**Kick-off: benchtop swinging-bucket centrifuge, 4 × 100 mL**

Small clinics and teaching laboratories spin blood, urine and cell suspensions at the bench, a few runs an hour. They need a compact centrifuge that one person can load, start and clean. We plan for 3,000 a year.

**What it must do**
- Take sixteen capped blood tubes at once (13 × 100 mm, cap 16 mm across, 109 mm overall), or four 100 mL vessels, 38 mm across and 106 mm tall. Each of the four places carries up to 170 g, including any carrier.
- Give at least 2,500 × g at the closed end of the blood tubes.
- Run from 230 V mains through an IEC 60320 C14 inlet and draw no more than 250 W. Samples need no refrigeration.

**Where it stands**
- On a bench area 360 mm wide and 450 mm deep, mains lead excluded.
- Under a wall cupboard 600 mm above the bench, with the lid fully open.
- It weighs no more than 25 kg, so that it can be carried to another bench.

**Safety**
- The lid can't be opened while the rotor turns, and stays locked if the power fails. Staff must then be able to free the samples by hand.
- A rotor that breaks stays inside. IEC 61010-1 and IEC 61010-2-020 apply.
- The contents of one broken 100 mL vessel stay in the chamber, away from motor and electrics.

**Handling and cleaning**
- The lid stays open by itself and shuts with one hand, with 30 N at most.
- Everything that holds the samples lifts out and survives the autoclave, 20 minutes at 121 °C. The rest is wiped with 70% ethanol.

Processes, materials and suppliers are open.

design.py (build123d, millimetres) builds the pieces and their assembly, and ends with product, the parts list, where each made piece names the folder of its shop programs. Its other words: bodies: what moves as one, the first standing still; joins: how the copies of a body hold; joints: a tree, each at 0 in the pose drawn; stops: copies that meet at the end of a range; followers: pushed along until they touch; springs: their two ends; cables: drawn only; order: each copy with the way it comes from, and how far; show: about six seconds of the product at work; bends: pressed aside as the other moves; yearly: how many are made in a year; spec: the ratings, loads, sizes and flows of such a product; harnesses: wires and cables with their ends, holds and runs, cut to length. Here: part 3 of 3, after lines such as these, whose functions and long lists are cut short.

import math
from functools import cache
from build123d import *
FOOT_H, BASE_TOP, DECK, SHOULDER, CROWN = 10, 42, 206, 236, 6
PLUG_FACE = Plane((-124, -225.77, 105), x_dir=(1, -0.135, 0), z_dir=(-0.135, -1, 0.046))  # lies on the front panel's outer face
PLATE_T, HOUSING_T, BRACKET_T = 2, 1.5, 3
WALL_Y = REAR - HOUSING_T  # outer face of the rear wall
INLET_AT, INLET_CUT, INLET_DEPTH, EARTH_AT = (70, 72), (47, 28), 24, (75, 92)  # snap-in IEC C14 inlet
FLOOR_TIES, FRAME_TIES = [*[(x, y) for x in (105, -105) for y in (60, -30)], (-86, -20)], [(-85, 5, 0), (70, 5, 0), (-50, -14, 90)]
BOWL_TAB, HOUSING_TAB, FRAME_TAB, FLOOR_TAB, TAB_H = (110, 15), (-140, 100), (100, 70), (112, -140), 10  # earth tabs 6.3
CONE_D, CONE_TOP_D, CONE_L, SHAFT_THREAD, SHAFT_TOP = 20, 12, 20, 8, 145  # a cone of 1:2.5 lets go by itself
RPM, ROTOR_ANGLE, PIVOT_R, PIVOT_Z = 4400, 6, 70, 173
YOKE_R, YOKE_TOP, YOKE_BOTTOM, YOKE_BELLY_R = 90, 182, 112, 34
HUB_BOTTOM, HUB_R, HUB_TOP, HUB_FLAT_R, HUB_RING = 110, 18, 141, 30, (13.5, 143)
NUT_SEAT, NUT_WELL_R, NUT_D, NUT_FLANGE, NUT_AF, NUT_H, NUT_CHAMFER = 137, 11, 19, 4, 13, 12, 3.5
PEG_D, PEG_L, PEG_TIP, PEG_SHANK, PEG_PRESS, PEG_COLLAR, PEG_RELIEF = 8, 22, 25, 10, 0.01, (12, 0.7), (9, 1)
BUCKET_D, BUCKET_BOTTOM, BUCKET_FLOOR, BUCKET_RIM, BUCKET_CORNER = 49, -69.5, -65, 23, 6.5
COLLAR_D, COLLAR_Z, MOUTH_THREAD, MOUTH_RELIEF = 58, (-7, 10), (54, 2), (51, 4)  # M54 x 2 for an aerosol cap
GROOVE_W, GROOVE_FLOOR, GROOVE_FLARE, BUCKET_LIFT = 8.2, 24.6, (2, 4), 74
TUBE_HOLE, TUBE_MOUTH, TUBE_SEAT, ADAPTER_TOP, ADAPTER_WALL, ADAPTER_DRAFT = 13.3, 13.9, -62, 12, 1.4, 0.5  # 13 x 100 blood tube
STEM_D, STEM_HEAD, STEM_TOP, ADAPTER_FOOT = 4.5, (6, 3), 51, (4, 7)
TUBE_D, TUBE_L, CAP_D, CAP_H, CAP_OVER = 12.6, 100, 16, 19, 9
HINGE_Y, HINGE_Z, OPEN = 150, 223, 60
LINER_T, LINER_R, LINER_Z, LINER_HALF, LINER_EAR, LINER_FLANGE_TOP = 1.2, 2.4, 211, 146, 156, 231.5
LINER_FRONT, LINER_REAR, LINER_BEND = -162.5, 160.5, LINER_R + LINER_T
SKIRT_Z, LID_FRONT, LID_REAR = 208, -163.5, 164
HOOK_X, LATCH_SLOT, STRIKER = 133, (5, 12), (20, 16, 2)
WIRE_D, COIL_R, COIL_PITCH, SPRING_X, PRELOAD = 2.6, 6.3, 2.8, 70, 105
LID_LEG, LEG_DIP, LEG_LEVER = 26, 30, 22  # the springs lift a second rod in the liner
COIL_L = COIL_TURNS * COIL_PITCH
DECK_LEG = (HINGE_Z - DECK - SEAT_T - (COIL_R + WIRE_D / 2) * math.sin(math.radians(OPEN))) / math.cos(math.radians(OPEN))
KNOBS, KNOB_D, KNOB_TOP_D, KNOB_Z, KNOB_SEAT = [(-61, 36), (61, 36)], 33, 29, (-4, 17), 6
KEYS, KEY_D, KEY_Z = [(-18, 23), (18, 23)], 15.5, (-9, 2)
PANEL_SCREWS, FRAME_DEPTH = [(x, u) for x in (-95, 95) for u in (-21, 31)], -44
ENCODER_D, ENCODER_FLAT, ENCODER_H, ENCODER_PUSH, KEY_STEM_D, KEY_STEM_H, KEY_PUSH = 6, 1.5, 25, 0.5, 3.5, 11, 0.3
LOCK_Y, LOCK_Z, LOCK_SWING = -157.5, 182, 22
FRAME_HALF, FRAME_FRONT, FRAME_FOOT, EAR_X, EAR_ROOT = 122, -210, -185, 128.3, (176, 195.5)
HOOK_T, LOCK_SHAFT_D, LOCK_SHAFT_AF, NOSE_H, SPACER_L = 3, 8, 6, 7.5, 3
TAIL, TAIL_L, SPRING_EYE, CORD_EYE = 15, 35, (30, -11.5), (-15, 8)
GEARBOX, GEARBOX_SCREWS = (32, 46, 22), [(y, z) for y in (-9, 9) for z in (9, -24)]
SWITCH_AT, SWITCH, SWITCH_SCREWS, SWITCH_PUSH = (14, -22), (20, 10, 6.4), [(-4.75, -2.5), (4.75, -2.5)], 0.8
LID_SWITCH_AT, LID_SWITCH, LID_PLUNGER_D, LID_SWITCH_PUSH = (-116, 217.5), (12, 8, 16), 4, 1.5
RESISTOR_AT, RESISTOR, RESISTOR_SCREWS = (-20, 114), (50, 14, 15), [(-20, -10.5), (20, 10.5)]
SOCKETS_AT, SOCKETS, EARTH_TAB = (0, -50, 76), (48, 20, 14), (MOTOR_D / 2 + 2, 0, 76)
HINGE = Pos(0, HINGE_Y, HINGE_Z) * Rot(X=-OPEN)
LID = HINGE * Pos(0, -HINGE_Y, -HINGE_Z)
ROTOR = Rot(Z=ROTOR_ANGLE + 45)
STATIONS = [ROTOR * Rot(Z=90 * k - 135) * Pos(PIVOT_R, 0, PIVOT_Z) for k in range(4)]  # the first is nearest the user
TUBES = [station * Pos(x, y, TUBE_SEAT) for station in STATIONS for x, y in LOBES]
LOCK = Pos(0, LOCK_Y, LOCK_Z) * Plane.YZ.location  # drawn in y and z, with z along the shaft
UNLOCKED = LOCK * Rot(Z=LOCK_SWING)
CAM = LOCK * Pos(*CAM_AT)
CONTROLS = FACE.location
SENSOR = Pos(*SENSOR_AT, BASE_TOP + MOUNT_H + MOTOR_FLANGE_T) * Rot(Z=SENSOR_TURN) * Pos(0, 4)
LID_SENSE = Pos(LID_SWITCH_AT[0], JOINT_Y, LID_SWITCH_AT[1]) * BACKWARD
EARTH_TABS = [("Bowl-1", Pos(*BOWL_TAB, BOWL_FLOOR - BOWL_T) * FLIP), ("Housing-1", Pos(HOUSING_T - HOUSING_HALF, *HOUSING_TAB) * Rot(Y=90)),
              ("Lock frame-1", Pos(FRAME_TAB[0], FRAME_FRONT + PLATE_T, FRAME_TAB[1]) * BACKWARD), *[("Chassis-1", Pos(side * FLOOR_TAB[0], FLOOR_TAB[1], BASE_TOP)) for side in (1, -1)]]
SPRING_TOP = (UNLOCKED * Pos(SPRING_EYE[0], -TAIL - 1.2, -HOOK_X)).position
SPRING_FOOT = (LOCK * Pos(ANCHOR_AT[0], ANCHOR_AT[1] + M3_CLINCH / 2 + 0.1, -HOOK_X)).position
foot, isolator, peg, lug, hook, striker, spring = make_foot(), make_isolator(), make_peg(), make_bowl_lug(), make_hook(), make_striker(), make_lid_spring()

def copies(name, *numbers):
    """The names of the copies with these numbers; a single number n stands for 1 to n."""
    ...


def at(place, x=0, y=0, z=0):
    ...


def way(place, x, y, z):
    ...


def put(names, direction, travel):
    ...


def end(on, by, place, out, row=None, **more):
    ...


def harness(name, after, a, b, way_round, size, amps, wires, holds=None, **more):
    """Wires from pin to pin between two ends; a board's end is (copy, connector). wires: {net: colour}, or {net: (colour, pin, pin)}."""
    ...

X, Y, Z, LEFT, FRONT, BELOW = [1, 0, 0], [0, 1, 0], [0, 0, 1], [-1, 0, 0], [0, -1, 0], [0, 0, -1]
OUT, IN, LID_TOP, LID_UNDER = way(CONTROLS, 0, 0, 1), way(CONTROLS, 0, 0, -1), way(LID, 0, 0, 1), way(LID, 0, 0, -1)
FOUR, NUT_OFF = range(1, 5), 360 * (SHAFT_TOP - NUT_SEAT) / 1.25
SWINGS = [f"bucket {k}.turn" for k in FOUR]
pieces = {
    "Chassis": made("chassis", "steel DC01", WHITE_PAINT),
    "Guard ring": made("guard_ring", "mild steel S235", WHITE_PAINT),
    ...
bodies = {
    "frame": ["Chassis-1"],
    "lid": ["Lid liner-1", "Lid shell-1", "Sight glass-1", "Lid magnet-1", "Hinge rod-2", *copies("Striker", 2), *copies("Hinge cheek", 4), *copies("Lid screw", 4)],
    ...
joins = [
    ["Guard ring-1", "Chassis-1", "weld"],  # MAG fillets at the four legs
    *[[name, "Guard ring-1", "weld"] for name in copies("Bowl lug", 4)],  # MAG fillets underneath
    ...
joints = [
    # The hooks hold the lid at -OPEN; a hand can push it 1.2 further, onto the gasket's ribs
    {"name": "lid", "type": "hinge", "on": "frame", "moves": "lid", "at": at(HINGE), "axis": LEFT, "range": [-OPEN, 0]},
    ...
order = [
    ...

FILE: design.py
    {"group": "lock", "steps": [
        put("Lock frame-1", Z, 10), put(["Earth tab-3", "Foam strip-1"], Y, 15), put(copies("Clinch nut M4", 7, 8), Z, 10), put(copies("Clinch nut M4", 13, 14), BELOW, 10),
        put("Spring post-1", X, 15), put(["Lid switch-1", "Lid switch plunger-1"], Y, 20),
        put(["Lock motor-1", "Lock motor shaft-1"], LEFT, 15), put(copies("Lock motor screw", 4), X, 10), put("Cam-1", X, 12), put("Push-on ring-1", X, 8),
        put(["Lock switch-1", "Lock switch plunger-1"], LEFT, 10), put(copies("Switch screw", 2), LEFT, 12),
        put("Lock shaft-1", X, 270), put("Hook spacer-1", LEFT, 10), put("Hook spacer-2", X, 10),
        *[{"put": [f"Hook-{k}"], "path": [[side * HOOK_T, 0, 0], [0, -6, 0], [side * 30, 0, 0]]} for k, side in ((1, -1), (2, 1))],
        put("Hook washer-1", LEFT, 10), put("Hook washer-2", X, 10), put(["Screw M3-7"], LEFT, 10), put(["Screw M3-8"], X, 10),
        put("Lock spring-1", LEFT, 15), put("Screw M3-9", LEFT, 10)]},
    {"group": "front", "steps": [
        put("Front panel-1", OUT, 10), put(copies("Insert", 4), IN, 12), put("Display pane-1", IN, 60), put("@controls", IN, 80), put(copies("Board screw", 5), IN, 15),
        put("@lock", Y, 80), put(copies("Screw M4", 9, 10, 11, 12), IN, 60), put("Release plug-1", way(PLUG_FACE.location, 0, 0, 1), 12)]},
    put("@front", FRONT, 120), put(copies("Screw M4", 3, 4), BELOW, 12), put(copies("Screw M4", 13, 14), Z, 12),
    put("Base-1", BELOW, 40), put(copies("Base screw", 4), BELOW, 40), put(copies("Foot", 4), BELOW, 12),
    {"group": "rotor", "steps": [put("Yoke-1", Z, 10), *[{"put": [f"Peg-{2 * k + j}"], "path": [way(s, 0, side * PEG_L, 0), [0, 0, 30]]}
                                                         for k, s in enumerate(STATIONS) for j, side in ((1, 1), (2, -1))]]},
    put("@rotor", Z, 130), put("Rotor nut-1", Z, 20), put(copies("Bucket", 4), Z, 140), put(copies("Adapter", 4), Z, 140),
    *[put([f"Tube-{k}", f"Tube cap-{k}"], Z, 140) for k in range(1, 17)],
    {"group": "liner", "steps": [put("Lid liner-1", LID_TOP, 10), put([*copies("Striker", 2), *copies("Hinge cheek", 3, 4)], LID_TOP, 30), put(copies("Hinge cheek", 2), LID_TOP, 30),
                                 put("Lid magnet-1", way(LID, 0, -1, 0), 10)]},
    put("@liner", LID_TOP, 40), put([*copies("Lid spring", 2), *copies("Hinge washer", 2)], LID_TOP, 40), put("Hinge rod-1", X, 320), put("Hinge rod-2", X, 320),
    put("Sight glass-1", LID_TOP, 15), put("Lid shell-1", LID_TOP, 40), put(copies("Lid screw", 4), LID_UNDER, 20)]

MAIN, CONTROL, INLET_BACK = "Main board-1", "Control board-1", WALL_Y - INLET_DEPTH
floor_ties = [{"tie": "Chassis-1", "at": [x, y, BASE_TOP + 2.6], "along": Y} for x, y in FLOOR_TIES]
frame_ties = [{"tie": "Lock frame-1", "at": at(CONTROLS, x, u, FRAME_DEPTH - PLATE_T - 2.1), "along": way(CONTROLS * Rot(Z=turn), 1, 0, 0)} for x, u, turn in FRAME_TIES]
socket = lambda side: (side * SOCKETS[0] / 2, SOCKETS_AT[1] - 3, SOCKETS_AT[2])
lug = lambda height, out: end("Earth stud-1", "ring M4", (*EARTH_AT, BASE_TOP + height), out, Z)
spade = lambda k, place: end(f"Earth tab-{k}", "spade 6.3", at(place, z=TAB_H), way(place, 0, 0, 1))
bowl_tab, housing_tab, frame_tab, right_tab, left_tab = [spade(k, place) for k, (name, place) in enumerate(EARTH_TABS, 1)]
harnesses = [
    *[harness(name, after, a, b, [length], "0.75 mm2", 1, {"PE": "green-yellow"}) for name, after, a, b, length in (
        ("Earth", "Toothed washer-1", end("Mains inlet-1", "spade 4.8", (INLET_AT[0] - 14, INLET_BACK, INLET_AT[1]), FRONT), lug(0.5, LEFT), 55),  # under a nut of its own
        ("Motor earth", "Isolator nut-4", end("Motor-1", "spade 4.8", EARTH_TAB, X), lug(4.5, [-0.5, -0.87, 0]), 105),
        ("Bowl earth", "Isolator nut-4", bowl_tab, lug(5.3, [0.26, -0.97, 0]), 105),
        ("Housing earth", "@cover", housing_tab, left_tab, 55),  # plugged through the open front
        ("Lock earth", "@cover", frame_tab, right_tab, 115))],
    harness("Mains", "Screw M3-1", end("Mains inlet-1", "spade 4.8", (INLET_AT[0] + 10, INLET_BACK, INLET_AT[1]), FRONT, Z, pitch=12), (MAIN, "J1"),
            [80, "t1", 92, "t2", 98], "0.75 mm2", 1.3, {"L": "brown", "N": "blue"}, {"t1": floor_ties[0], "t2": floor_ties[1]}),
    harness("Brake", "Screw M3-1", end("Brake resistor-1", "lead", (RESISTOR_AT[0] - RESISTOR[0] / 2, RESISTOR_AT[1], BASE_TOP + 8), LEFT, Y, pitch=6), (MAIN, "J3"),
            [95, "t1", 92, "t2", 134], "AWG20 600 V", 0.25, {"BRAKE": "white", "LINK": "red"}, {"t1": floor_ties[2], "t2": floor_ties[3]}),
    harness("Motor", "Screw M3-1", end("Motor-1", "Mini-Fit 3", socket(1), X, Y), (MAIN, "J2"), [75], "AWG20 600 V", 0.7, {"W": ("grey", 1, 1), "V": ("black", 2, 3), "U": ("brown", 3, 5)}),
    harness("Motor sensors", "Screw M3-1", end("Motor-1", "JST PH 5", socket(-1), LEFT, Y), (MAIN, "J5"), [70], "AWG26", 0.01,
            {"+5V": "red", "HALL": "yellow", "GND": "black", "LOCKED": "grey", "THERMAL": "white"}),
    harness("Imbalance", "Screw M3-1", end("Imbalance sensor-1", "lead", at(SENSOR, 0, 8, 3), way(SENSOR, 0, 1, 0), way(SENSOR, 1, 0, 0), pitch=1.5), (MAIN, "J6"),
            [90, "t", 105], "AWG26", 0.01, {"+5V": "red", "SHAKE": "green", "GND": "black"}, {"t": floor_ties[4]}, cover="twisted"),
    harness("Lock motor", "@lock", end("Lock motor-1", "solder", at(CAM, 0, -16 - GEARBOX[1], EAR_X - PLATE_T - 12.5), BELOW, X, pitch=16), (CONTROL, "J2"),
            [100, "t", 100], "AWG26", 0.2, {"STILL": "brown", "WORM": "blue"}, {"t": frame_ties[1]}),
    harness("Lock switch", "@lock", end("Lock switch-1", "solder", at(LOCK, SWITCH_AT[0] - 4, SWITCH_AT[1] - SWITCH[1] / 2, -EAR_X - SWITCH[2] / 2), BELOW, Y, pitch=8), (CONTROL, "J3"),
            [85, "t", 60], "AWG26", 0.01, {"DOWN": "white", "LOCKED": "grey"}, {"t": frame_ties[0]}),
    harness("Lid switch", "@lock", end("Lid switch-1", "lead", at(LID_SENSE, 0, LID_SWITCH[1] / 2, 3 - LID_SWITCH[2]), BELOW, X, pitch=6), (CONTROL, "J4"),
            [105], "AWG26", 0.01, {"+12V": "orange", "DOWN": "white"}),
    harness("Controls", "@cover", (CONTROL, "J1"), (MAIN, "J4"), [55, "t", 150], "AWG26", 0.3,
            {"+12V": "orange", "GND": "black", "TX": "blue", "RX": "violet", "+5V": "red", "HALL": "yellow", "THERMAL": "white", "SHAKE": "green", "LOCKED": "grey", "STILL": "brown"},
            {"t": frame_ties[2]}, cover="sleeve")]


def act(name, joint, grip, place, by, curve, hold="Base-1"):
    return {"act": name, "joint": joint, "from": curve[0][0], "to": curve[-1][0], "grip": grip, "at": place, "hold": hold, "by": by, "curve": curve, "source": "worked"}


LID_EDGE, LID_SPRINGS, NEAREST = at(LID, 0, LID_FRONT + 10, SHOULDER + CROWN), copies("Lid spring", 2), STATIONS[0]
acts = [
    act("key press", "open key", "Key-2", at(CONTROLS, *KEYS[1], KEY_Z[1]), ["the switch's dome"], [[0, 0], [0.15, 2.5], [0.25, 1.3], [KEY_PUSH, 3]]),
    act("lift the lid", "lid", "Lid liner-1", at(LID, 0, LINER_FRONT + 10, LINER_Z), LID_SPRINGS, [[-50, -1.6], [-35, -1.3], [-15, -1.7], [0, -2.5]]),
    act("fit the rotor", "yoke", "Yoke-1", at(ROTOR, YOKE_R - 8, 0, YOKE_TOP), ["its weight"], [[SHAFT_TOP - HUB_BOTTOM, -23], [1, -23], [0, 0]]),
    act("rotor fix", "nut", "Rotor nut-1", [0, 0, NUT_SEAT + NUT_H - 4], [["Rotor nut-1", "Yoke-1"]], [[NUT_OFF, 20], [40, 20], [0, 5000]], "Yoke-1"),
    act("bucket hang", "bucket 1.slide", "Bucket-1", at(NEAREST, COLLAR_D / 2, 0, COLLAR_Z[0] + 1), ["its weight"], [[BUCKET_LIFT, -2.3], [1, -2.3], [0, 0]], "Yoke-1"),
    act("load an adapter", "adapter 1", "Adapter-1", at(NEAREST, 0, 0, STEM_TOP - 2), ["its weight"], [[BUCKET_RIM - BUCKET_FLOOR, -0.5], [1, -0.5], [0, 0]], "Bucket-1"),
    act("swing test", "bucket 1.turn", "Adapter-1", at(NEAREST, 0, 0, STEM_TOP - 1), ["its weight"], [[0, 0], [45, 0.55], [90, 0.8]], "Yoke-1"),
    act("index the rotor", "spindle", "Bucket-1", at(NEAREST, 0, MOUTH_THREAD[0] / 2, BUCKET_RIM - 3), ["grease"], [[0, 0.2], [5, 0.13], [90, 0.13]]),
    act("lid latch", "lid", "Lid shell-1", LID_EDGE, [*LID_SPRINGS, ["Lid liner-1", "Gasket-1"]], [[0, 2.5], [-15, 1.7], [-35, 1.3], [1 - OPEN, 2.5], [0.3 - OPEN, 5], [-OPEN, 12]]),
    act("knob detent", "speed.turn", "Knob-2", at(CONTROLS, *KNOBS[1], KNOB_Z[1] - 6), ["the encoder's detents"], [[0, 0], [4, 15], [11, -5], [15, 0], [19, 15], [26, -5], [30, 0]]),
    act("press to start", "time.slide", "Knob-1", at(CONTROLS, *KNOBS[0], KNOB_Z[1]), ["Encoder dome-1", "its snap-through inside the bought encoder"],
        [[0, 1.2], [0.04, 3], [0.11, 4], [0.22, 3], [0.39, 1], [0.47, 2.2], [ENCODER_PUSH, 4]]),
    act("tube from hole", "tube 1", "Tube cap-1", at(TUBES[0], 0, 0, TUBE_L), ["its weight"], [[0, 0.07], [ADAPTER_TOP - TUBE_SEAT, 0.07]], "Bucket-1")]

spec = {
    "size": [320, 400, None], "grams": 20000, "volts": 230, "watts": 200, "rpm": RPM, "rcf": 3000, "range_c": [2, 121],
    "mates": [["Adapter-1", "13x100 hole"]], "wetted": ["Adapter-1", "Bucket-1", "Yoke-1", "Peg-1", "Rotor nut-1", "Bowl-1", "Boot-1", "Gasket-1"], "meets": ["water", "ethanol", "autoclave"],
    "work": [{"drive": "cam", "by": "motor", "out": "hooks", "travel": LOCK_SWING, "newtons": 400, "rated": 600}],
    "loads": [{"joint": "nut", "newton_metres": 5}, {"on": "Lid shell-1", "newtons": 50, "way": LID_TOP, "at": LID_EDGE}],
    "acts": acts}

CORD_TOP, CORD_END = at(UNLOCKED, *CORD_EYE, -HOOK_X), at(PLUG_FACE.location, 0, -4, -3)
CORD_WAY = [round(v, 5) for v in (Vector(*CORD_END) - Vector(*CORD_TOP)).normalized()]

product = {
    "name": "Benchtop swinging-bucket centrifuge, 4 x 100 mL",
    "yearly": 3000,
    "pieces": pieces, "bodies": bodies, "joins": joins, "joints": joints, "order": order, "harnesses": harnesses, "spec": spec,
    "stops": [{"joint": "lid", "at": 0, "between": ["Lid liner-1", "Left hinge bracket-1"]}, {"joint": "lid", "at": -OPEN, "between": ["Lid liner-1", "Gasket-1"]},
              {"joint": "yoke", "at": 0, "between": ["Yoke-1", "Motor shaft-1"]}],
    "bends": [["Gasket-1", "Lid liner-1"], *[[f"Encoder dome-{k}", f"Encoder shaft-{k}"] for k in (1, 2)]],
    "followers": [{"joint": "hooks", "between": ["Hook-2", "Cam-1"], "toward": 1}, {"joint": "plunger", "between": ["Lock switch plunger-1", "Hook-1"], "toward": -1},
                  {"joint": "lid plunger", "between": ["Lid switch plunger-1", "Lid liner-1"], "toward": -1}],
    "springs": [*[{"copy": f"Lid spring-{k}", "from": ["frame", at(HINGE, side * SPRING_X, COIL_R, -DECK_LEG)], "to": ["lid", at(HINGE * Rot(X=LEG_DIP), side * SPRING_X + COIL_L, -LID_LEG, COIL_R)]}
                  for k, side in ((1, -1), (2, 1))],
                {"copy": "Lock spring-1", "from": ["frame", list(SPRING_FOOT)], "to": ["hooks", list(SPRING_TOP)]}],
    "cables": [{"d": 1.5, "finish": "white plastic", "through": [["hooks", CORD_TOP, CORD_WAY], ["frame", CORD_END, CORD_WAY]]}],  # emergency release cord
    "show": [{"move": {"spindle": 90}, "seconds": 0.8}, {"move": dict.fromkeys(SWINGS, 90), "seconds": 0.8}, {"move": dict.fromkeys(SWINGS, 0), "seconds": 0.5},
             {"move": {"lid": -OPEN}, "seconds": 0.8}, {"move": {"cam": 180, "time.turn": 90, "speed.turn": 180}, "seconds": 0.5},
             {"move": {"spindle": 1080, **dict.fromkeys(SWINGS, 90)}, "light": True, "seconds": 1}, {"move": {"spindle": 1800, **dict.fromkeys(SWINGS, 0)}, "seconds": 0.7},
             {"move": {"cam": 360}, "seconds": 0.3}, {"move": {"lid": 0}, "seconds": 0.8}],
}
